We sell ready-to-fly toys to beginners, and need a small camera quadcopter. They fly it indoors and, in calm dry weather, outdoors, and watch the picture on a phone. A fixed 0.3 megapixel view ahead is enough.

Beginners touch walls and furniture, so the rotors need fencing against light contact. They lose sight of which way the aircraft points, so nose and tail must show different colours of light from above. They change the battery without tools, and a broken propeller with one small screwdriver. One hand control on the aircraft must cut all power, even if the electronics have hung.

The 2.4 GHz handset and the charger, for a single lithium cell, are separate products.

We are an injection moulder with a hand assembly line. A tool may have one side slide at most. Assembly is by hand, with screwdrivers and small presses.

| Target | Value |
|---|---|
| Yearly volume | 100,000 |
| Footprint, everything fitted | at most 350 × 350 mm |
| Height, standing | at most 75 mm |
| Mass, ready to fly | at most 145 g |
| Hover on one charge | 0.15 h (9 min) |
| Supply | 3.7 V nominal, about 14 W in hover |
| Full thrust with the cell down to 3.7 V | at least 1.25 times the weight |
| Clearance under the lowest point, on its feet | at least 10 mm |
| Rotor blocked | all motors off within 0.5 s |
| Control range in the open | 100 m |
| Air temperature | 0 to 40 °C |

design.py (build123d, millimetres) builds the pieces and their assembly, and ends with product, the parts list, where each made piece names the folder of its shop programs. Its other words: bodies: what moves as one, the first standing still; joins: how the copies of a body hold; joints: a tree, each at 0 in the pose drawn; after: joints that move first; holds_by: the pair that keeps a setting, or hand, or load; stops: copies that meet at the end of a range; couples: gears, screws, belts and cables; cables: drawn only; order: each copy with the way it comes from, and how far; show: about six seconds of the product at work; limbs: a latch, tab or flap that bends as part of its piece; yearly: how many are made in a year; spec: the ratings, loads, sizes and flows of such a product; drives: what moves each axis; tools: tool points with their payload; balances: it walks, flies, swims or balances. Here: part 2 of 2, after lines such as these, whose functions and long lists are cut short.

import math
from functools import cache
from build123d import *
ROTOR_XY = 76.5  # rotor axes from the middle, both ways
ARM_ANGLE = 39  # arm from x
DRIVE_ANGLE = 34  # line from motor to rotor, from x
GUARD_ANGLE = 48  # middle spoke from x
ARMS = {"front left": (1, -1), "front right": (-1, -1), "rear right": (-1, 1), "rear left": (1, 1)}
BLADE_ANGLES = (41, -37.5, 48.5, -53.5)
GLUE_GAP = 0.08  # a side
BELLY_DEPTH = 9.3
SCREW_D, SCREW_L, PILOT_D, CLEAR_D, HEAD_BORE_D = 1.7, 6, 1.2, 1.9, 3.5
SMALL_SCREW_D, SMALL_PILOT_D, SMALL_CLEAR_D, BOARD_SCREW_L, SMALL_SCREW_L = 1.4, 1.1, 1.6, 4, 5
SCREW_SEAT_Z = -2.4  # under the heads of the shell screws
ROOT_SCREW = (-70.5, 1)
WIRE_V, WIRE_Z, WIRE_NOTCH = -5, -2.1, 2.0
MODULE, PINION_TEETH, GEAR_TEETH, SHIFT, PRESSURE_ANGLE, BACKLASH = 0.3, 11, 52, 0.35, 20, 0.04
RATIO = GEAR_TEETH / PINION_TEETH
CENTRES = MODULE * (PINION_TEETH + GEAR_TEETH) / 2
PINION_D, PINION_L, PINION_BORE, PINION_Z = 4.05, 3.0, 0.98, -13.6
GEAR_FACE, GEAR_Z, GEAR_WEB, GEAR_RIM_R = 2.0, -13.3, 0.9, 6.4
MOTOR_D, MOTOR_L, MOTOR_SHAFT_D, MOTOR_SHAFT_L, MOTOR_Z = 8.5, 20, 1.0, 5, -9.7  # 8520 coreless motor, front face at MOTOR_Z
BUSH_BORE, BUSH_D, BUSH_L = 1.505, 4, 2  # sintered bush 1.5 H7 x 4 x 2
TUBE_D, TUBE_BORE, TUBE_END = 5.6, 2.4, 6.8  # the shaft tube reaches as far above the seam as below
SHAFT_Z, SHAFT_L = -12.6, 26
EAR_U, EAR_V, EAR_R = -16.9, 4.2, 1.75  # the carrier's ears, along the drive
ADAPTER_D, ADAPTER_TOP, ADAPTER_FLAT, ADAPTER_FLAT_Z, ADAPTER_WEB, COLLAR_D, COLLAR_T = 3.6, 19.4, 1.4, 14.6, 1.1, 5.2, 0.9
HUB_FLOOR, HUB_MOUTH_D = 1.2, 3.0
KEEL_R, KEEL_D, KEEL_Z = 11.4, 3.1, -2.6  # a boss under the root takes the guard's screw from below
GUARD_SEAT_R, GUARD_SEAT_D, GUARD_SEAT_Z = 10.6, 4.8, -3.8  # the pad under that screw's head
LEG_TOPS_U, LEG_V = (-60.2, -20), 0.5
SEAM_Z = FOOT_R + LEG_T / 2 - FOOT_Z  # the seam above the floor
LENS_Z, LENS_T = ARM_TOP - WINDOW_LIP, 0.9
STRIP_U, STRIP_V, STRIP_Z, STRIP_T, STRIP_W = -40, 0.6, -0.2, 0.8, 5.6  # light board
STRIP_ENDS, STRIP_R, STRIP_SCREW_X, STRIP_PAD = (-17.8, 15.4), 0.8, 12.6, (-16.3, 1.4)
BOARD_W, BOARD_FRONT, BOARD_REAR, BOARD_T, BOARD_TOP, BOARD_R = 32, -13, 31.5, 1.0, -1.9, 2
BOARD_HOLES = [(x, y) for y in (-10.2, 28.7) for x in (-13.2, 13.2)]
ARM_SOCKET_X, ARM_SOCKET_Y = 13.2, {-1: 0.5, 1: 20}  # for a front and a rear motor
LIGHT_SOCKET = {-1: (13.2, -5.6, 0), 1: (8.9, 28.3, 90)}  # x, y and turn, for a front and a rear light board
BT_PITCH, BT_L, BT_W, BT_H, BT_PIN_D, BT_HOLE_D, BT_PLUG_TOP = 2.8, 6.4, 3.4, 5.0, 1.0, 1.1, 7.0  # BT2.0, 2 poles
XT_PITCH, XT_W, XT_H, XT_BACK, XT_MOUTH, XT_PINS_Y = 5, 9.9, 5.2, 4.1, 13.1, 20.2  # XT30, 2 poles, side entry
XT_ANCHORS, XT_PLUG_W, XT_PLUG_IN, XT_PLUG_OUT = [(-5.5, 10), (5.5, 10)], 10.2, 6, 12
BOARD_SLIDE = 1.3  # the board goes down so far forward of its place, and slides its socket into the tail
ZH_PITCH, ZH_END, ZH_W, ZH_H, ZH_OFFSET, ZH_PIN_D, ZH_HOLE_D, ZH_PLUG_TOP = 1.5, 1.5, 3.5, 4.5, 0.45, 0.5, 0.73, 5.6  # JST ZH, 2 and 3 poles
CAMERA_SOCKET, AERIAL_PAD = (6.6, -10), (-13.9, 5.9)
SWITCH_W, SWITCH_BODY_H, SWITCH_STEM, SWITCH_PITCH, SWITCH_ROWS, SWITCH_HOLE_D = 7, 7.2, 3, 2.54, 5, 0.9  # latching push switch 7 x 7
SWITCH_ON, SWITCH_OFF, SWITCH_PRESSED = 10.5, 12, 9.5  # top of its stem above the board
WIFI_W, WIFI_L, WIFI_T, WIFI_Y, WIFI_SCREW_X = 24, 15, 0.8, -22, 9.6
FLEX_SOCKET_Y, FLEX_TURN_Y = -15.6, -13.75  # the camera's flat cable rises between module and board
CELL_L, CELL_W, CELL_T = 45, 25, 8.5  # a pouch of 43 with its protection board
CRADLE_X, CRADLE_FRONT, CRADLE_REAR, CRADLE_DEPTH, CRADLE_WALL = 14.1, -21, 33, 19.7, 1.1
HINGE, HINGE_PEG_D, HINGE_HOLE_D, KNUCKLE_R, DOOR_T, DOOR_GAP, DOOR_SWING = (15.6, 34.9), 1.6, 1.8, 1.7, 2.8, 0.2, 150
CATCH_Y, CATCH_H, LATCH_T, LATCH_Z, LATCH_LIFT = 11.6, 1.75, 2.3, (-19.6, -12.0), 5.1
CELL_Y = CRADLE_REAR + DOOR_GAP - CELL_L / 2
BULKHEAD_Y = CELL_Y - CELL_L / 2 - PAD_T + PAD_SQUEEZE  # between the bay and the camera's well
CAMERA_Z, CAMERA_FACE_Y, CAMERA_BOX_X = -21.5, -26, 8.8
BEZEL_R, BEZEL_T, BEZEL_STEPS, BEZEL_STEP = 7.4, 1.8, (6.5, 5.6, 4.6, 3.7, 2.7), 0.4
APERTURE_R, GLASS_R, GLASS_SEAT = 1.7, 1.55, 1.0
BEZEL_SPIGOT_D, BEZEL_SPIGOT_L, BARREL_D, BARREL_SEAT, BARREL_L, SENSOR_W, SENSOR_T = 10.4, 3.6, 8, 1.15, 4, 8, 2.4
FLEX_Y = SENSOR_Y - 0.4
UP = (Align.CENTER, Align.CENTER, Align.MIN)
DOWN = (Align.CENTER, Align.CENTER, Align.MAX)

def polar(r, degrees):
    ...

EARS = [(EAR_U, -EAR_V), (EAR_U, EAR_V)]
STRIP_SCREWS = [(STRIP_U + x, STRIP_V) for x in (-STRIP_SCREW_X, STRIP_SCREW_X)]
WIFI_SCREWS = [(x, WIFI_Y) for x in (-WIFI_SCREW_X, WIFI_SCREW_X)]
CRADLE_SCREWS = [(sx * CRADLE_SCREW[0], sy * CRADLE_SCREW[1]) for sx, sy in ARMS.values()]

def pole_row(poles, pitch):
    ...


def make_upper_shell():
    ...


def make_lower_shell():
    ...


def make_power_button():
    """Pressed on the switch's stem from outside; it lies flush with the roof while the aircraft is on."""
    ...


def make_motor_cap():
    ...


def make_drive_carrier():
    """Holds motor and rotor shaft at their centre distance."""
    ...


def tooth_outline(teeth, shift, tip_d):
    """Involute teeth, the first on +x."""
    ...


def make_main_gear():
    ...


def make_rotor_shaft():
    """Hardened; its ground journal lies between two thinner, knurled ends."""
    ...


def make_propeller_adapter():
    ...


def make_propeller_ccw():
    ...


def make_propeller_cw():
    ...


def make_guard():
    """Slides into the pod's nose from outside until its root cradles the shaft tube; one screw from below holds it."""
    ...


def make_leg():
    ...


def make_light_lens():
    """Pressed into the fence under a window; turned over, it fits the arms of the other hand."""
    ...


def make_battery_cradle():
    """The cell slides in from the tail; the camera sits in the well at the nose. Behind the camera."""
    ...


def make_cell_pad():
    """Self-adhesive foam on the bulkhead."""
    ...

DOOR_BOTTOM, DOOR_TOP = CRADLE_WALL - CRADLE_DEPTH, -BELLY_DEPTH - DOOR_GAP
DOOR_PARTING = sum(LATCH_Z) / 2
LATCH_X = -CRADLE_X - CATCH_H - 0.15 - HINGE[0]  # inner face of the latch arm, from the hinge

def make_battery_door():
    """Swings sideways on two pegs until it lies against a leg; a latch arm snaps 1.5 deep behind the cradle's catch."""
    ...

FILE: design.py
def make_camera_bezel():
    """A stepped funnel round the lens; +z looks forward."""
    steps = [(r, BEZEL_T - BEZEL_STEP * (k + drop)) for k, rim in enumerate(BEZEL_STEPS) for r, drop in ((rim, 0), (rim - 0.15, 1))]
    bore, spigot = BARREL_D / 2 + GLUE_GAP, BEZEL_SPIGOT_D / 2
    with BuildPart() as bezel:
        with BuildSketch(Plane.XZ) as section:
            Polygon((BEZEL_R, 0), (BEZEL_R - 0.03, BEZEL_T - 0.25), (BEZEL_R - 0.3, BEZEL_T), *steps, (APERTURE_R, steps[-1][1]), (APERTURE_R - 0.03, -BARREL_SEAT),
                    (bore, -BARREL_SEAT), (bore, 0.3 - BEZEL_SPIGOT_L), (bore + 0.2, -BEZEL_SPIGOT_L), (spigot - 0.3, -BEZEL_SPIGOT_L), (spigot, 0.8 - BEZEL_SPIGOT_L),
                    (spigot, 0), align=None)
        revolve(section.sketch, Axis.Z)
    return bezel.part


ARM_SOCKETS = [Pos(sx * ARM_SOCKET_X, ARM_SOCKET_Y[sy]) * Rot(0, 0, 90 * sx) for sx, sy in ARMS.values()]
LIGHT_SOCKETS = [Pos(sx * LIGHT_SOCKET[sy][0], LIGHT_SOCKET[sy][1]) * Rot(0, 0, sx * LIGHT_SOCKET[sy][2]) for sx, sy in ARMS.values()]
SWITCH_PINS = [(x, y) for y in (-SWITCH_ROWS / 2, SWITCH_ROWS / 2) for x, _ in pole_row(3, SWITCH_PITCH)]


def make_flight_board():
    with BuildPart() as board:
        with BuildSketch():
            with Locations((0, (BOARD_FRONT + BOARD_REAR) / 2)):
                RectangleRounded(BOARD_W, BOARD_REAR - BOARD_FRONT, BOARD_R)
            with Locations(*BOARD_HOLES):
                Circle(SMALL_CLEAR_D / 2, mode=Mode.SUBTRACT)
            for places, row, d in ((ARM_SOCKETS, pole_row(2, BT_PITCH), BT_HOLE_D), (LIGHT_SOCKETS, pole_row(2, ZH_PITCH), ZH_HOLE_D),
                                   ([CAMERA_SOCKET], pole_row(3, ZH_PITCH), ZH_HOLE_D), ([(0, XT_PINS_Y)], pole_row(2, XT_PITCH), 1.9),
                                   ([(0, XT_PINS_Y)], XT_ANCHORS, 1.0), ([(0, 0)], SWITCH_PINS, SWITCH_HOLE_D), ([AERIAL_PAD], [(0, 0)], 0.6)):
                with Locations(*places), Locations(*row):
                    Circle(d / 2, mode=Mode.SUBTRACT)
        extrude(amount=BOARD_T)
    return board.part


def make_light_board():
    with BuildPart() as board:
        with BuildSketch():
            with Locations((sum(STRIP_ENDS) / 2, 0)):
                RectangleRounded(STRIP_ENDS[1] - STRIP_ENDS[0], STRIP_W, STRIP_R)
            with GridLocations(2 * STRIP_SCREW_X, 0, 2, 1):
                Circle(SMALL_CLEAR_D / 2, mode=Mode.SUBTRACT)
            with Locations((STRIP_PAD[0], 0)), GridLocations(0, 2 * STRIP_PAD[1], 1, 2):
                Circle(0.3, mode=Mode.SUBTRACT)
        extrude(amount=STRIP_T)
    return board.part


# Bought parts


def make_motor_can():
    with BuildPart() as can:
        Cylinder(MOTOR_D / 2, MOTOR_L, align=DOWN)
        fillet(can.edges().group_by(Axis.Z)[-1], 0.4)
        Cylinder(1.5, 0.5, align=UP)  # front bearing
        with Locations((0, 0, -MOTOR_L)):
            Cylinder(MOTOR_D / 2 - 0.5, 0.8, mode=Mode.SUBTRACT)  # the brush cap lies inside the rim
        with Locations((0, 0, 0.5)):
            Hole(MOTOR_SHAFT_D / 2 + 0.03, MOTOR_L - 1.5)
    return can.part


def make_motor_shaft():
    with BuildPart() as shaft:
        with Locations((0, 0, MOTOR_SHAFT_L)):
            Cylinder(MOTOR_SHAFT_D / 2, MOTOR_SHAFT_L + MOTOR_L - 2.1, align=DOWN)
        chamfer(shaft.edges().group_by(Axis.Z)[-1], 0.1)
    return shaft.part


def make_pinion():
    with BuildPart() as pinion:
        extrude(tooth_outline(PINION_TEETH, SHIFT, PINION_D), PINION_L)
        Hole(PINION_BORE / 2)
        with Locations((0, 0, PINION_L)):
            Cone(PINION_BORE / 2, PINION_BORE / 2 + 0.15, 0.15, align=DOWN, mode=Mode.SUBTRACT)
    return pinion.part


def make_bush():
    with BuildPart() as bush:
        Cylinder(BUSH_D / 2, BUSH_L, align=UP)
        chamfer(bush.edges().filter_by(GeomType.CIRCLE), 0.15)
        Hole(BUSH_BORE / 2)
    return bush.part


def make_screw(d, length):
    """Pan head tapping screw with a cross recess."""
    head_r, head_h = 0.95 * d, 0.83 * d
    with BuildPart() as screw:
        with BuildSketch(Plane.XZ) as section:
            Polygon((0, -length), (0.1 * d, -length), (d / 2, 0.8 * d - length), (d / 2, 0), (head_r, 0), (head_r, head_h), (0, head_h), align=None)
            fillet(section.vertices().group_by(Axis.Y)[-1].sort_by(Axis.X)[-1], 0.4 * d)
        revolve(section.sketch, Axis.Z)
        with Locations((0, 0, head_h)):
            for turn in (0, 90):
                Box(d, 0.22 * d, head_h, rotation=(0, 0, turn), mode=Mode.SUBTRACT)
    return screw.part


def make_socket(poles, pitch, length, width, height, offset, pin_d):
    """Upright shrouded header with a key slot; its pins stand in the board."""
    with BuildPart() as socket:
        with Locations((0, -offset)):
            Box(length, width, height, align=UP)
        with Locations((0, -offset, height / 4)):
            Box(length - 1, width - 1, height, align=UP, mode=Mode.SUBTRACT)
        with Locations((0, width / 2 - offset, height / 2)):
            Box(pitch, 2, height, align=UP, mode=Mode.SUBTRACT)
        with Locations((0, 0, -2.4)), Locations(*pole_row(poles, pitch)):
            Cylinder(pin_d / 2, 2.4 + 0.8 * height, align=UP)
    return socket.part


def make_plug(poles, pitch, length, width, height, offset, pin_d, top):
    with BuildPart() as plug:
        with Locations((0, -offset, height / 4)):
            Box(length - 1, width - 1, top - height / 4, align=UP)
        with Locations((0, -offset, height)):
            Box(length, width, top - height, align=UP)
        with Locations((0, width / 2 - offset - 0.5, height / 2 + 0.2)):
            Box(pitch - 0.2, 1, height / 2, align=UP)  # key
        with Locations(*pole_row(poles, pitch)):
            Cylinder(pin_d / 2, 0.85 * height, align=UP, mode=Mode.SUBTRACT)
    return plug.part


def keyed_nose(play):
    """The plug's nose, with two corners cut off so that it enters one way only."""
    x, z, cut = XT_W / 2 - 0.6 + play, XT_H / 2 - 0.6 + play, 1.0
    with BuildPart() as nose:
        with BuildSketch(Plane((0, XT_MOUTH, XT_H / 2), (1, 0, 0), (0, -1, 0))):
            Polygon((-x, -z), (x - cut, -z), (x, cut - z), (x, z - cut), (x - cut, z), (-x, z), align=None)
        extrude(amount=XT_PLUG_IN)
    return nose.part


def make_battery_socket():
    """Side-entry socket with two pins; its mouth looks along +y."""
    with BuildPart() as socket:
        with Locations((0, (XT_BACK + XT_MOUTH) / 2)):
            Box(XT_W, XT_MOUTH - XT_BACK, XT_H, align=UP)
        with Locations(*XT_ANCHORS):
            Box(1.3, 2, 1.5, align=UP)
            Cylinder(0.4, 2, align=DOWN)
        add(keyed_nose(0), mode=Mode.SUBTRACT)
        with Locations((0, 0, XT_H / 2)), Locations(*pole_row(2, XT_PITCH)):
            Cylinder(1, XT_MOUTH - 1, rotation=(-90, 0, 0), align=UP)
            with Locations((0, 0, 1.1)):
                Cylinder(0.8, XT_H + 0.7, align=DOWN)
    return socket.part


def make_battery_plug():
    """Its ribbed sleeve is the grip, and holds the leads behind their solder cups."""
    with BuildPart() as plug:
        add(keyed_nose(0.02))
        with Locations((0, XT_MOUTH + XT_PLUG_OUT / 2)):
            Box(XT_PLUG_W, XT_PLUG_OUT, XT_H, align=UP)
        with Locations((0, XT_MOUTH + XT_PLUG_OUT - 4)), GridLocations(XT_PLUG_W, 1.8, 2, 4):
            Box(1, 1, XT_H, align=UP, mode=Mode.SUBTRACT)
        with Locations((0, 0, XT_H / 2)), Locations(*pole_row(2, XT_PITCH)):
            Cylinder(1, XT_MOUTH - 0.5, rotation=(-90, 0, 0), align=UP, mode=Mode.SUBTRACT)
    return plug.part


def make_switch_body():
    with BuildPart() as body:
        Box(SWITCH_W, SWITCH_W, SWITCH_BODY_H, align=UP)
        chamfer(body.edges().group_by(Axis.Z)[-1], 0.3)
        with Locations((0, 0, SWITCH_BODY_H)):
            Box(SWITCH_STEM + 0.2, SWITCH_STEM + 0.2, 1, align=DOWN, mode=Mode.SUBTRACT)
        with Locations((0, 0, SWITCH_BODY_H - 0.75)):  # the stem's foot travels here, under the lip
            Box(SWITCH_STEM + 1.2, SWITCH_STEM + 1.2, SWITCH_OFF - SWITCH_PRESSED + 1, align=DOWN, mode=Mode.SUBTRACT)
        with Locations(*SWITCH_PINS):
            Box(0.6, 0.3, 3.5, align=DOWN)
    return body.part


def make_switch_stem():
    foot = SWITCH_BODY_H - 1.75
    with BuildPart() as stem:
        with Locations((0, 0, foot)):
            Box(SWITCH_STEM + 1, SWITCH_STEM + 1, 1, align=UP)
            Box(SWITCH_STEM, SWITCH_STEM, SWITCH_OFF - foot, align=UP)
        chamfer(stem.edges().group_by(Axis.Z)[-1], 0.3)
    return stem.part


def make_cell():
    with BuildPart() as cell:
        Box(CELL_W, CELL_L, CELL_T, align=UP)
        fillet(cell.edges(), 1.2)
    return cell.part


def make_lens_module():
    with BuildPart() as module:
        with Locations((0, 0, -BARREL_SEAT)):
            Cylinder(BARREL_D / 2, BARREL_L, align=DOWN)
        chamfer(module.edges().group_by(Axis.Z)[-1], 0.3)
        with Locations((0, 0, -BARREL_SEAT - BARREL_L)):
            Box(SENSOR_W, SENSOR_W, SENSOR_T, align=DOWN)
        with Locations((0, 0, -BARREL_SEAT)):
            Hole(GLASS_R - 0.01, GLASS_SEAT)
    return module.part


def make_lens_glass():
    with BuildPart() as glass:
        with Locations((0, 0, -BARREL_SEAT - GLASS_SEAT)):
            Cylinder(GLASS_R, GLASS_SEAT + 1.1, align=UP)
        fillet(glass.edges().group_by(Axis.Z)[-1], 0.7)
    return glass.part


def make_wifi_module():
    with BuildPart() as module:
        with BuildSketch():
            RectangleRounded(WIFI_W, WIFI_L, 1)
            with GridLocations(2 * WIFI_SCREW_X, 0, 2, 1):
                Circle(SMALL_CLEAR_D / 2, mode=Mode.SUBTRACT)
        extrude(amount=WIFI_T)
        with Locations((0, -1.5, WIFI_T)):
            Box(13, 9, 1.8, align=UP)  # shield over video chip and radio
        with Locations((0, FLEX_SOCKET_Y - WIFI_Y - 1.5, WIFI_T)):
            Box(SENSOR_W + 1, 3, 1.2, align=UP)  # flat cable socket
        with Locations((-9, -5, WIFI_T)):
            Cylinder(1, 1.2, align=UP)  # aerial socket
    return module.part


# Places of the copies
AIRFRAME = Pos(0, 0, SEAM_Z)
SIDES = list(ARMS.values())


def place(side, angle, u=0.0, v=0.0, z=0.0):
    """The place (u, v, z) on an arm, in the frame that stands at that angle from x."""
    sx, sy = side
    x, y = polar(1, angle)
    return Pos(sx * ROTOR_XY, sy * ROTOR_XY, SEAM_Z) * Rot(0, 0, math.degrees(math.atan2(sy * y, sx * x))) * Pos(u, sx * sy * v, z)


def spot(side, angle, u=0.0, v=0.0, z=0.0):
    return place(side, angle, u, v, z).position


OVER = Rot(180, 0, 0)
ON_BOARD = AIRFRAME * Pos(0, 0, BOARD_TOP)
ON_CAMERA = AIRFRAME * Pos(0, CAMERA_FACE_Y, CAMERA_Z) * Rot(90, 0, 0)
ROTORS = [Pos(sx * ROTOR_XY, sy * ROTOR_XY, SEAM_Z) * Rot(0, 0, a) for (sx, sy), a in zip(SIDES, BLADE_ANGLES)]
MOTORS = [place(side, DRIVE_ANGLE, -CENTRES, 0, MOTOR_Z) * OVER for side in SIDES]
STRIPS = [place(side, ARM_ANGLE, STRIP_U, STRIP_V, STRIP_Z) for side in SIDES]
LENS_SEATS = [place(side, ARM_ANGLE, z=LENS_Z - LENS_T / 2) * Rot(90 - 90 * side[0] * side[1], 0, 0) for side in SIDES]
UNDER_BOARD = ON_BOARD * Pos(0, XT_PINS_Y, -BOARD_T) * Rot(0, 180, 0)
BT = (2, BT_PITCH, BT_L, BT_W, BT_H, 0, BT_PIN_D)
ZH2, ZH3 = ((poles, ZH_PITCH, (poles - 1) * ZH_PITCH + 2 * ZH_END, ZH_W, ZH_H, ZH_OFFSET, ZH_PIN_D) for poles in (2, 3))

if __name__ == "__main__":
    cap, carrier, gear, pinion, shaft, adapter = make_motor_cap(), make_drive_carrier(), make_main_gear(), make_pinion(), make_rotor_shaft(), make_propeller_adapter()
    guard, leg, strip, bush, can, armature = make_guard(), make_leg(), make_light_board(), make_bush(), make_motor_can(), make_motor_shaft()
    cw, ccw, lens = make_propeller_cw(), make_propeller_ccw(), make_light_lens()
    screw, board_screw, small_screw = make_screw(SCREW_D, SCREW_L), make_screw(SMALL_SCREW_D, BOARD_SCREW_L), make_screw(SMALL_SCREW_D, SMALL_SCREW_L)
    arm_socket, arm_plug, light_socket, light_plug = make_socket(*BT), make_plug(*BT, BT_PLUG_TOP), make_socket(*ZH2), make_plug(*ZH2, ZH_PLUG_TOP)
    assembly = Compound(children=[
        AIRFRAME * make_lower_shell(),  # Lower shell-1
        AIRFRAME * make_upper_shell(),  # Upper shell-1
        AIRFRAME * make_power_button(),  # Power button-1
        AIRFRAME * make_battery_cradle(),  # Battery cradle-1
        AIRFRAME * Pos(*HINGE) * make_battery_door(),  # Battery door-1
        AIRFRAME * Pos(0, BULKHEAD_Y, DOOR_BOTTOM + CELL_T / 2) * Rot(-90, 0, 0) * make_cell_pad(),  # Cell pad-1
        ON_CAMERA * make_camera_bezel(),  # Camera bezel-1
        ON_CAMERA * make_lens_module(),  # Lens module-1
        ON_CAMERA * make_lens_glass(),  # Lens glass-1
        *[place(side, DRIVE_ANGLE) * carrier for side in SIDES],  # Drive carrier
        *[place(side, DRIVE_ANGLE, z=z) * bush for side in SIDES for z in (-TUBE_END, TUBE_END - BUSH_L)],  # Bush
        *[at * can for at in MOTORS],  # Motor can
        *[at * armature for at in MOTORS],  # Motor shaft
        *[place(side, DRIVE_ANGLE, -CENTRES, 0, PINION_Z) * pinion for side in SIDES],  # Pinion
        *[place(side, DRIVE_ANGLE + 180 / GEAR_TEETH, z=GEAR_Z) * gear for side in SIDES],  # Main gear
        *[place(side, DRIVE_ANGLE, z=SHAFT_Z) * shaft for side in SIDES],  # Rotor shaft
        *[at * adapter for at in ROTORS],  # Propeller adapter
        *[at * cw for at in ROTORS[0::2]],  # Propeller CW
        *[at * ccw for at in ROTORS[1::2]],  # Propeller CCW
        *[at * Pos(0, 0, ADAPTER_TOP + HUB_FLOOR) * small_screw for at in ROTORS],  # Propeller screw
        *[place(side, DRIVE_ANGLE, -CENTRES) * cap for side in SIDES],  # Motor cap
        *[place(side, GUARD_ANGLE) * guard for side in SIDES],  # Guard
        *[place(side, ARM_ANGLE, v=LEG_V) * leg for side in SIDES],  # Leg
        LENS_SEATS[0] * lens,  # Front left lens-1
        LENS_SEATS[1] * lens,  # Front right lens-1
        LENS_SEATS[2] * lens,  # Rear right lens-1
        LENS_SEATS[3] * lens,  # Rear left lens-1
        *[at * strip for at in STRIPS[:2]],  # Green light board
        *[at * strip for at in STRIPS[2:]],  # Orange light board
        ON_BOARD * Pos(0, 0, -BOARD_T) * make_flight_board(),  # Flight board-1
        ON_BOARD * make_switch_body(),  # Switch body-1
        ON_BOARD * Pos(0, 0, SWITCH_ON - SWITCH_OFF) * make_switch_stem(),  # Switch stem-1
        *[ON_BOARD * at * arm_socket for at in ARM_SOCKETS],  # Arm socket
        *[ON_BOARD * at * arm_plug for at in ARM_SOCKETS],  # Arm plug
        *[ON_BOARD * at * light_socket for at in LIGHT_SOCKETS],  # Light socket
        *[ON_BOARD * at * light_plug for at in LIGHT_SOCKETS],  # Light plug
        ON_BOARD * Pos(*CAMERA_SOCKET) * make_socket(*ZH3),  # Camera socket-1
        ON_BOARD * Pos(*CAMERA_SOCKET) * make_plug(*ZH3, ZH_PLUG_TOP),  # Camera plug-1
        UNDER_BOARD * make_battery_socket(),  # Battery socket-1
        UNDER_BOARD * make_battery_plug(),  # Battery plug-1
        ON_BOARD * Pos(0, WIFI_Y, -WIFI_T) * make_wifi_module(),  # WiFi module-1
        AIRFRAME * Pos(0, CELL_Y, CRADLE_WALL - CRADLE_DEPTH) * make_cell(),  # Cell-1
        *[place(side, DRIVE_ANGLE, *ear, SCREW_SEAT_Z) * OVER * screw for side in SIDES for ear in EARS],  # Shell screw
        *[place(side, ARM_ANGLE, *ROOT_SCREW, SCREW_SEAT_Z) * OVER * screw for side in SIDES],  # Shell screw
        *[place(side, GUARD_ANGLE, KEEL_R, 0, GUARD_SEAT_Z) * OVER * small_screw for side in SIDES],  # Guard screw
        *[place(side, ARM_ANGLE, *at, STRIP_Z + STRIP_T) * board_screw for side in SIDES for at in STRIP_SCREWS],  # Board screw
        *[ON_BOARD * Pos(*at) * board_screw for at in BOARD_HOLES + WIFI_SCREWS],  # Board screw
        *[AIRFRAME * Pos(*at, -BELLY_DEPTH - CRADLE_WALL) * OVER * screw for at in CRADLE_SCREWS],  # Cradle screw
    ])

# Electrics
# CELL, 3.7 V from the cell through its protection board: two AWG 20 leads, XT30 socket J1, 15 A fuse F1, main switch Q6 and Q7.
# VBAT, behind the main switch, on the board's planes: 3.9 A in hover, 8 to 9 A at full throttle, 13 A for the moment that one rotor is blocked.
#   Motors 1 to 4, each 1.2 A in hover, 1.8 to 2.1 A at full throttle and 5 A stalled: low-side transistors Q1 to Q4 with 3 A flywheel diodes D1 to D4,
#   9 A sockets J2 to J5, two AWG 26 leads a motor. A 20 milliohm shunt under each transistor gives that motor's current to controller U1,
#   which shuts all four off once one has taken over 3 A for 0.3 s; a blocked motor takes under 5 J in that time.
#   Light boards, 30 mA each: transistor Q5, sockets J8 to J11, two wires a board.
#   WiFi module, 0.25 A: socket J6, three wires; it feeds the lens module through the flat cable.
# +3V0, 40 mA from regulator U4, which the fuse feeds and VBAT enables: controller U1, inertial sensor U2, and transceiver U3 with its wire aerial.
# The power button is the stop button: its latching switch SW1 holds the gates of Q6 and Q7 down with 0.4 mA. Released, it takes the supply from
# motors, lights, camera and logic alike, whatever the controller or a motor's transistor does.


def cable(d, finish, *corners):
    """A wire on the airframe through those corners, bent round each of them."""
    points = [Vector(c) for c in corners]
    ways = [(b - a).normalized() for a, b in zip(points, points[1:])]
    through = [(points[0], ways[0])]
    for point, a, b in zip(points[1:], ways, ways[1:]):
        reach = max(3.2 * d * math.tan(math.acos(min(a.dot(b), 1)) / 2), 0.8)
        through += [(point - a * reach, a), (point + b * reach, b)]
    through.append((points[-1], ways[-1]))
    return {"d": d, "finish": finish, "through": [["airframe", list(point), list(way)] for point, way in through]}


def inside(x, y, z):
    return Vector(x, y, SEAM_Z + z)


def to_plug(k, v, end):
    """From an arm's root over the board, and down into the top of a plug."""
    (sx, sy), over = SIDES[k], end + Vector(0, 0, 2.6)
    root = [spot(SIDES[k], ARM_ANGLE, -67.5, v, 1.5), spot(SIDES[k], ARM_ANGLE, -75.5, v, over.Z - SEAM_Z - 0.6)]
    waist = [Vector(sx * (13.4 - 0.4 * v), -16, over.Z)] if sy < 0 else []
    return root + waist + [over, end]


def motor_wire(k, pole, finish):
    side, across, top = SIDES[k], 0.42 * (2 * pole - 1), MOTOR_Z + MOTOR_L
    down, v = -CENTRES - MOTOR_D / 2 - 0.7, WIRE_V + across
    under_cap = [(-CENTRES + 2.4, across, top - 0.1), (-CENTRES - 0.5, across, top + 1.55), (down, across, top + 1.55), (down, across, 0.9), (EAR_U - 3, across, 0.9)]
    along_arm = [(-23.5, v, 0.9), (-29, v, WIRE_Z), (-59, v, WIRE_Z)]
    end = (ON_BOARD * ARM_SOCKETS[k] * Pos(*pole_row(2, BT_PITCH)[pole], BT_PLUG_TOP)).position
    return cable(0.8, finish, *(spot(side, DRIVE_ANGLE, *p) for p in under_cap), *(spot(side, ARM_ANGLE, *p) for p in along_arm), *to_plug(k, v, end))


def light_wire(k, pole, finish):
    pad = (STRIPS[k] * Pos(STRIP_PAD[0], STRIP_PAD[1] * (1 - 2 * pole))).position
    end = (ON_BOARD * LIGHT_SOCKETS[k] * Pos(*pole_row(2, ZH_PITCH)[pole], ZH_PLUG_TOP)).position
    return cable(0.5, finish, pad, pad + Vector(0, 0, STRIP_T + 1.3), *to_plug(k, WIRE_V + 1.8 + 0.55 * pole, end))


def battery_wire(x, finish):
    """Through the door's notch and up into the plug; it hangs in a loop 48 long, slack for the plug's stroke."""
    low, high, loop = DOOR_TOP - 2.1, BOARD_TOP - BOARD_T - XT_H / 2, -26
    cell, plug = CELL_Y + CELL_L / 2, XT_PINS_Y + XT_MOUTH + XT_PLUG_OUT
    return cable(1.8, finish, inside(x / 2, cell, low), inside(x / 2, cell + 6.3, low), inside(x / 2, cell + 6.3, loop), inside(x, plug + 6, loop),
                 inside(x, plug + 6, high), inside(x, plug, high))


def camera_wire(x, finish):
    x, y, top = CAMERA_SOCKET[0] + x, WIFI_Y + WIFI_L / 2 - 1.2, BOARD_TOP + ZH_PLUG_TOP
    return cable(0.6, finish, inside(x, y, BOARD_TOP), inside(x, y, top + 2.2), inside(x, CAMERA_SOCKET[1], top + 2.2), inside(x, CAMERA_SOCKET[1], top))


def copies(name, first, last=None):
    return [f"{name}-{n}" for n in range(first, (last or first) + 1)]


def put(names, way=(0, 0, 1), travel=30):
    return {"put": [names] if isinstance(names, str) else names, "from": list(way), "travel": travel}


def moulded(folder, material, finish):
    return {"folder": folder, "material": material, "finish": finish}


def bought(name, material, finish, grams):
    return {"bought": name, "material": material, "finish": finish, "grams": grams}


BLACK, LIME, GREEN, ORANGE = "#1f1d1e plastic", "#b4f02c plastic", "#5cf58c plastic", "#ff9a28 plastic"
BELOW, FOUR = (0, 0, -1), range(1, 5)
MOTOR = "coreless motor 8.5 x 20, shaft 1 x 5, 3.7 V, 50000 rpm, 0.6 ohm, 1.8 A"
SWITCH = "PCB latching push switch 7 x 7, self-locking"
CAMERA = "camera lens module 0.3 megapixel with flat cable"
PROPELLERS = ["Propeller CW-1", "Propeller CCW-1", "Propeller CW-2", "Propeller CCW-2"]
LENSES = [f"{name.capitalize()} lens-1" for name in ARMS]
SOCKETS = copies("Arm socket", 1, 4) + copies("Light socket", 1, 4) + ["Camera socket-1", "Battery socket-1"]
PLUGS = copies("Arm plug", 1, 4) + copies("Light plug", 1, 4) + ["Camera plug-1", "Battery plug-1"]
HINGE_AT = [*HINGE, SEAM_Z + DOOR_PARTING]
BUTTON_OFF, BUTTON_PRESSED = SWITCH_ON - SWITCH_OFF, SWITCH_ON - SWITCH_PRESSED
spin = lambda degrees: {f"{name} rotor": degrees * sx * sy for name, (sx, sy) in ARMS.items()}

product = {
    "name": "Camera quadcopter",
    "yearly": 100000,
    "pieces": {
        "Lower shell": moulded("lower_shell", "ABS", BLACK),
        "Upper shell": moulded("upper_shell", "ABS", BLACK),
        "Power button": moulded("power_button", "ABS", BLACK),
        "Battery cradle": moulded("battery_cradle", "ABS", BLACK),
        "Battery door": moulded("battery_door", "ABS", BLACK),
        "Camera bezel": moulded("camera_bezel", "ABS", BLACK),
        "Motor cap": moulded("motor_cap", "ABS", BLACK),
        "Drive carrier": moulded("drive_carrier", "PA6-GF30", BLACK),
        "Main gear": moulded("main_gear", "acetal (POM)", "white plastic"),
        "Propeller adapter": moulded("propeller_adapter", "acetal (POM)", BLACK),
        "Propeller CW": moulded("propeller_cw", "PP", LIME),
        "Propeller CCW": moulded("propeller_ccw", "PP", LIME),
        "Guard": moulded("guard", "PP", BLACK),
        "Leg": moulded("leg", "PP", BLACK),
        "Front left lens": moulded("light_lens", "PS", GREEN),  # the four lenses are translucent, and have the colour of their light
        "Front right lens": moulded("light_lens", "PS", GREEN),
        "Rear right lens": moulded("light_lens", "PS", ORANGE),
        "Rear left lens": moulded("light_lens", "PS", ORANGE),
        "Rotor shaft": {"folder": "rotor_shaft", "material": "stainless steel 420", "finish": "steel"},
        "Cell pad": {"folder": "cell_pad", "material": "foam", "finish": "black foam"},
        "Flight board": {"folder": "flight_board", "material": "FR4"},
        "Green light board": {"folder": "green_light_board", "material": "FR4"},
        "Orange light board": {"folder": "orange_light_board", "material": "FR4"},
        "Motor can": bought(MOTOR, "steel, nickel plated", "nickel", 5.3),
        "Motor shaft": bought(MOTOR, "stainless steel", "steel", 0.18),
        "Pinion": bought("brass motor pinion, module 0.3, 11 teeth, for a 1 mm shaft", "brass", "brass", 0.22),
        "Bush": bought("oiled sintered bronze bush 1.5 x 4 x 2", "sintered bronze", "bronze", 0.14),
        "Cell": bought("lithium polymer pouch cell, 3.7 V, 650 mAh, 25 C, with protection board and thermistor, pack 45 x 25 x 8.5", "foil pouch", "aluminium", 18),
        "Lens module": bought(CAMERA, "PC", "black plastic", 0.9),
        "Lens glass": bought(CAMERA, "glass", "#e8506e plastic", 0.04),  # clear glass whose coating shines red
        "WiFi module": bought("WiFi video module 2.4 GHz, 3.7 V, 0.9 W, with aerial", "FR4", "#17508c plastic", 3.2),
        "Switch body": bought(SWITCH, "PA6", "black plastic", 0.62),
        "Switch stem": bought(SWITCH, "POM", "grey plastic", 0.08),
        "Arm socket": bought("BT2.0 board socket, 2 poles, keyed, 9 A", "PA6", "white plastic", 0.25),
        "Arm plug": bought("BT2.0 plug, 2 poles, keyed, 9 A", "PA6", "white plastic", 0.25),
        "Light socket": bought("JST ZH header B2B-ZR, 2 poles", "PA6", "white plastic", 0.08),
        "Light plug": bought("JST ZH plug ZHR-2 with crimp contacts", "PA6", "white plastic", 0.07),
        "Camera socket": bought("JST ZH header B3B-ZR, 3 poles", "PA6", "white plastic", 0.1),
        "Camera plug": bought("JST ZH plug ZHR-3 with crimp contacts", "PA6", "white plastic", 0.1),
        "Battery socket": bought("XT30PW-M board socket, 2 poles, 15 A", "PA6", "black plastic", 1.2),
        "Battery plug": bought("XT30U-F plug with moulded-on grip sleeve, 2 poles, 15 A", "PA6", "black plastic", 1.3),
        "Shell screw": {"bought": f"TAPPING {SCREW_D}x{SCREW_L}"},
        "Guard screw": {"bought": f"TAPPING {SMALL_SCREW_D}x{SMALL_SCREW_L}"},
        "Board screw": {"bought": f"TAPPING {SMALL_SCREW_D}x{BOARD_SCREW_L}"},
        "Cradle screw": {"bought": f"TAPPING {SCREW_D}x{SCREW_L}"},
        "Propeller screw": {"bought": f"TAPPING {SMALL_SCREW_D}x{SMALL_SCREW_L}"},
    },

    "bodies": {
        "airframe": ["Lower shell-1"],
        **{f"{name} rotor": [f"Main gear-{n}", f"Rotor shaft-{n}", f"Propeller adapter-{n}", PROPELLERS[n - 1], f"Propeller screw-{n}"] for n, name in zip(FOUR, ARMS)},
        **{f"{name} motor": [f"Motor shaft-{n}", f"Pinion-{n}"] for n, name in zip(FOUR, ARMS)},
        "button": ["Power button-1", "Switch stem-1"],
        "door": ["Battery door-1"],
    },
    "joins": [
        *([f"Bush-{n}", f"Drive carrier-{(n + 1) // 2}", "press"] for n in range(1, 9)),
        *([f"{a}-{n}", f"{b}-{n}", "press"] for n in FOUR
          for a, b in (("Motor can", "Drive carrier"), ("Pinion", "Motor shaft"), ("Main gear", "Rotor shaft"), ("Propeller adapter", "Rotor shaft"))),
        *([f"Leg-{n}", "Lower shell-1", "snap"] for n in FOUR),
        *([lens, "Upper shell-1", "press"] for lens in LENSES),
        *([part, "Flight board-1", "solder"] for part in SOCKETS + ["Switch body-1"]),
        *([plug, socket, "press"] for plug, socket in zip(PLUGS, SOCKETS)),  # held by their contacts' friction, and pulled by hand
        ["Camera bezel-1", "Battery cradle-1", "glue"],
        ["Lens module-1", "Camera bezel-1", "glue"],
        ["Lens glass-1", "Lens module-1", "press"],
        ["Power button-1", "Switch stem-1", "press"],
        ["Cell pad-1", "Battery cradle-1", "glue"],
        ["Cell-1", "Battery cradle-1", "rests"],
    ],
    "joints": [
        *({"name": f"{name} rotor", "type": "hinge", "on": "airframe", "moves": f"{name} rotor", "at": list(at.position), "axis": [0, 0, 1]} for name, at in zip(ARMS, ROTORS)),
        *({"name": f"{name} motor", "type": "hinge", "on": "airframe", "moves": f"{name} motor", "at": list(at.position), "axis": [0, 0, 1]} for name, at in zip(ARMS, MOTORS)),
        {"name": "power button", "type": "slide", "on": "airframe", "moves": "button", "at": list(inside(0, 0, BOARD_TOP + SWITCH_ON)), "axis": [0, 0, -1],
         "range": [BUTTON_OFF, BUTTON_PRESSED], "holds_by": ["Switch stem-1", "Switch body-1"]},
        {"name": "battery door", "type": "hinge", "on": "airframe", "moves": "door", "at": HINGE_AT, "axis": [0, 0, -1], "range": [0, DOOR_SWING],
         "after": {"door latch": LATCH_LIFT}, "holds_by": ["Battery door-1", "Battery cradle-1"]},  # the latch springs back once past its catch
    ],
    "limbs": [{"name": "door latch", "of": "Battery door-1", "box": [[LATCH_X - 4, CATCH_Y - HINGE[1] - 5, LATCH_Z[0] - 1], [LATCH_X + 2.5, -KNUCKLE_R - 0.5, LATCH_Z[1] + 1]],
               "at": list(Vector(*HINGE_AT) + Vector(LATCH_X - LATCH_T / 2, -KNUCKLE_R - 0.5)), "axis": [0, 0, -1], "range": [0, LATCH_LIFT]}],
    "stops": [
        *({"joint": "power button", "at": end, "between": ["Switch stem-1", "Switch body-1"]} for end in (BUTTON_OFF, BUTTON_PRESSED)),
        {"joint": "battery door", "at": DOOR_SWING, "between": ["Battery door-1", "Leg-4"]},
    ],
    "couples": [{"follows": f"{name} motor", "drive": f"{name} rotor", "ratio": -RATIO, "between": [f"Pinion-{n}", f"Main gear-{n}"]} for n, name in zip(FOUR, ARMS)],
    # 0.69 mN m an ampere, 1.8 A rated and 5 A stalled, through 52 : 11 at 87 %; a rotor hovers at 5100 rpm, and lifts 50 g at the rated 4.7 mN m, near 6500
    "drives": [{"joint": f"{name} rotor", "by": [f"Motor can-{n}", f"Motor shaft-{n}"], "rated": 0.0047, "peak": 0.0138, "speed": 39000, "brake": False} for n, name in zip(FOUR, ARMS)],
    "tools": [{"on": "Lens module-1", "at": list(ON_CAMERA.position), "payload_kg": 0}],
    "balances": True,  # it flies
    "cables": [
        *(motor_wire(k, pole, f"{colour} plastic") for k in range(4) for pole, colour in enumerate(("white", "black") if k % 2 else ("red", "blue"))),
        *(light_wire(k, pole, f"{colour} plastic") for k in range(4) for pole, colour in enumerate(("red", "black"))),
        *(battery_wire(x, f"{colour} rubber") for (x, _), colour in zip(pole_row(2, XT_PITCH), ("black", "red"))),
        *(camera_wire(x, f"{colour} plastic") for (x, _), colour in zip(pole_row(3, ZH_PITCH), ("red", "black", "yellow"))),
        cable(0.2, "black plastic", inside(0, FLEX_Y, CAMERA_Z + SENSOR_W / 2), inside(0, FLEX_Y, BOARD_TOP - 3), inside(0, FLEX_TURN_Y, BOARD_TOP - 3),
              inside(0, FLEX_TURN_Y, BOARD_TOP + 0.6), inside(0, FLEX_SOCKET_Y, BOARD_TOP + 0.6)),
        cable(0.6, "white plastic", inside(*AERIAL_PAD, BOARD_TOP), inside(*AERIAL_PAD, 7), inside(-6, AERIAL_PAD[1], 7), inside(-6, AERIAL_PAD[1] + 14, 7)),
        cable(0.8, "grey plastic", inside(-9, WIFI_Y - 5, BOARD_TOP + 1.2), inside(-9, WIFI_Y - 5, 5), inside(13, WIFI_Y - 5, 5)),
    ],
    "order": [
        put("Lower shell-1"),
        {"group": "cradle", "steps": [put("Battery cradle-1"), {"put": ["Lens module-1", "Lens glass-1"], "path": [[0, 1.5, 0], [0, 0, 22]]},
                                      put("Camera bezel-1", (0, -1, 0), 10), {"put": ["Cell pad-1"], "path": [[0, 2, 0], [0, 0, 15]]},
                                      put("Cell-1", (0, 1, 0), 55),  # from the tail, as at every change; it is shipped in its bay
                                      {"put": ["Battery door-1"], "path": [[0, 0, 1.3], [-2.1, 0, 0], [0, 34, 0]]}]},
        put("@cradle", BELOW, 15),
        put(copies("Cradle screw", 1, 4), BELOW, 25),
        *(step for n in FOUR for step in (
            {"group": f"motor {n}", "steps": [put([f"Motor can-{n}", f"Motor shaft-{n}"]), put(f"Pinion-{n}", BELOW, 8)]},
            {"group": f"spindle {n}", "steps": [put(f"Main gear-{n}"), put(f"Rotor shaft-{n}", travel=10)]},
            {"group": f"drive {n}", "steps": [put(f"Drive carrier-{n}"), put(f"Bush-{2 * n - 1}", BELOW, 8), put(f"Bush-{2 * n}", travel=8), put(f"@motor {n}", travel=25),
                                              put(f"@spindle {n}", BELOW), put(f"Propeller adapter-{n}", travel=10)]},
            put(f"@drive {n}", travel=20))),
        put(copies("Green light board", 1, 2) + copies("Orange light board", 1, 2), travel=15),
        {"group": "flight controller", "steps": [put("Flight board-1"), put(["Switch body-1", "Switch stem-1"], travel=10), put(SOCKETS[:-1], travel=10),
                                                 put(SOCKETS[-1], BELOW, 10)]},
        {"put": ["@flight controller"], "path": [[0, -BOARD_SLIDE, 0], [0, 0, 25]]},
        put("WiFi module-1", travel=20),
        put(copies("Board screw", 1, 14), travel=20),
        put(PLUGS[:-1], travel=12),
        put(copies("Motor cap", 1, 4), travel=20),
        {"group": "top", "steps": [put("Upper shell-1"), put(LENSES, BELOW, 10)]},
        put("@top"),
        put(copies("Shell screw", 1, 12), BELOW, 20),
        put("Power button-1", travel=12),
        put(copies("Leg", 1, 4), BELOW, 15),
        *(put(f"Guard-{n}", (sx * x, sy * y, 0), 20) for n, (sx, sy) in zip(FOUR, SIDES) for x, y in [polar(1, GUARD_ANGLE)]),
        put(copies("Guard screw", 1, 4), BELOW, 20),
        put(PROPELLERS, travel=20),  # the adapter's flat takes the torque, the screw only the lift
        put(copies("Propeller screw", 1, 4), travel=15),
        put("Battery plug-1", (0, 1, 0), 10),  # on the cell's own lead, for the test flight
    ],
    "show": [
        {"move": {"power button": BUTTON_OFF}, "seconds": 0.2},
        {"move": {"power button": BUTTON_PRESSED}, "seconds": 0.4},
        {"move": {"power button": 0}, "light": True, "seconds": 0.4},
        {"move": spin(360), "seconds": 1.6},
        {"move": spin(2520), "seconds": 3.6, "steady": True},
    ],
    "spec": {"grams": 120, "volts": 3.7, "watts": 14, "run_hours": 0.15, "size": [312, 312, None]},
}
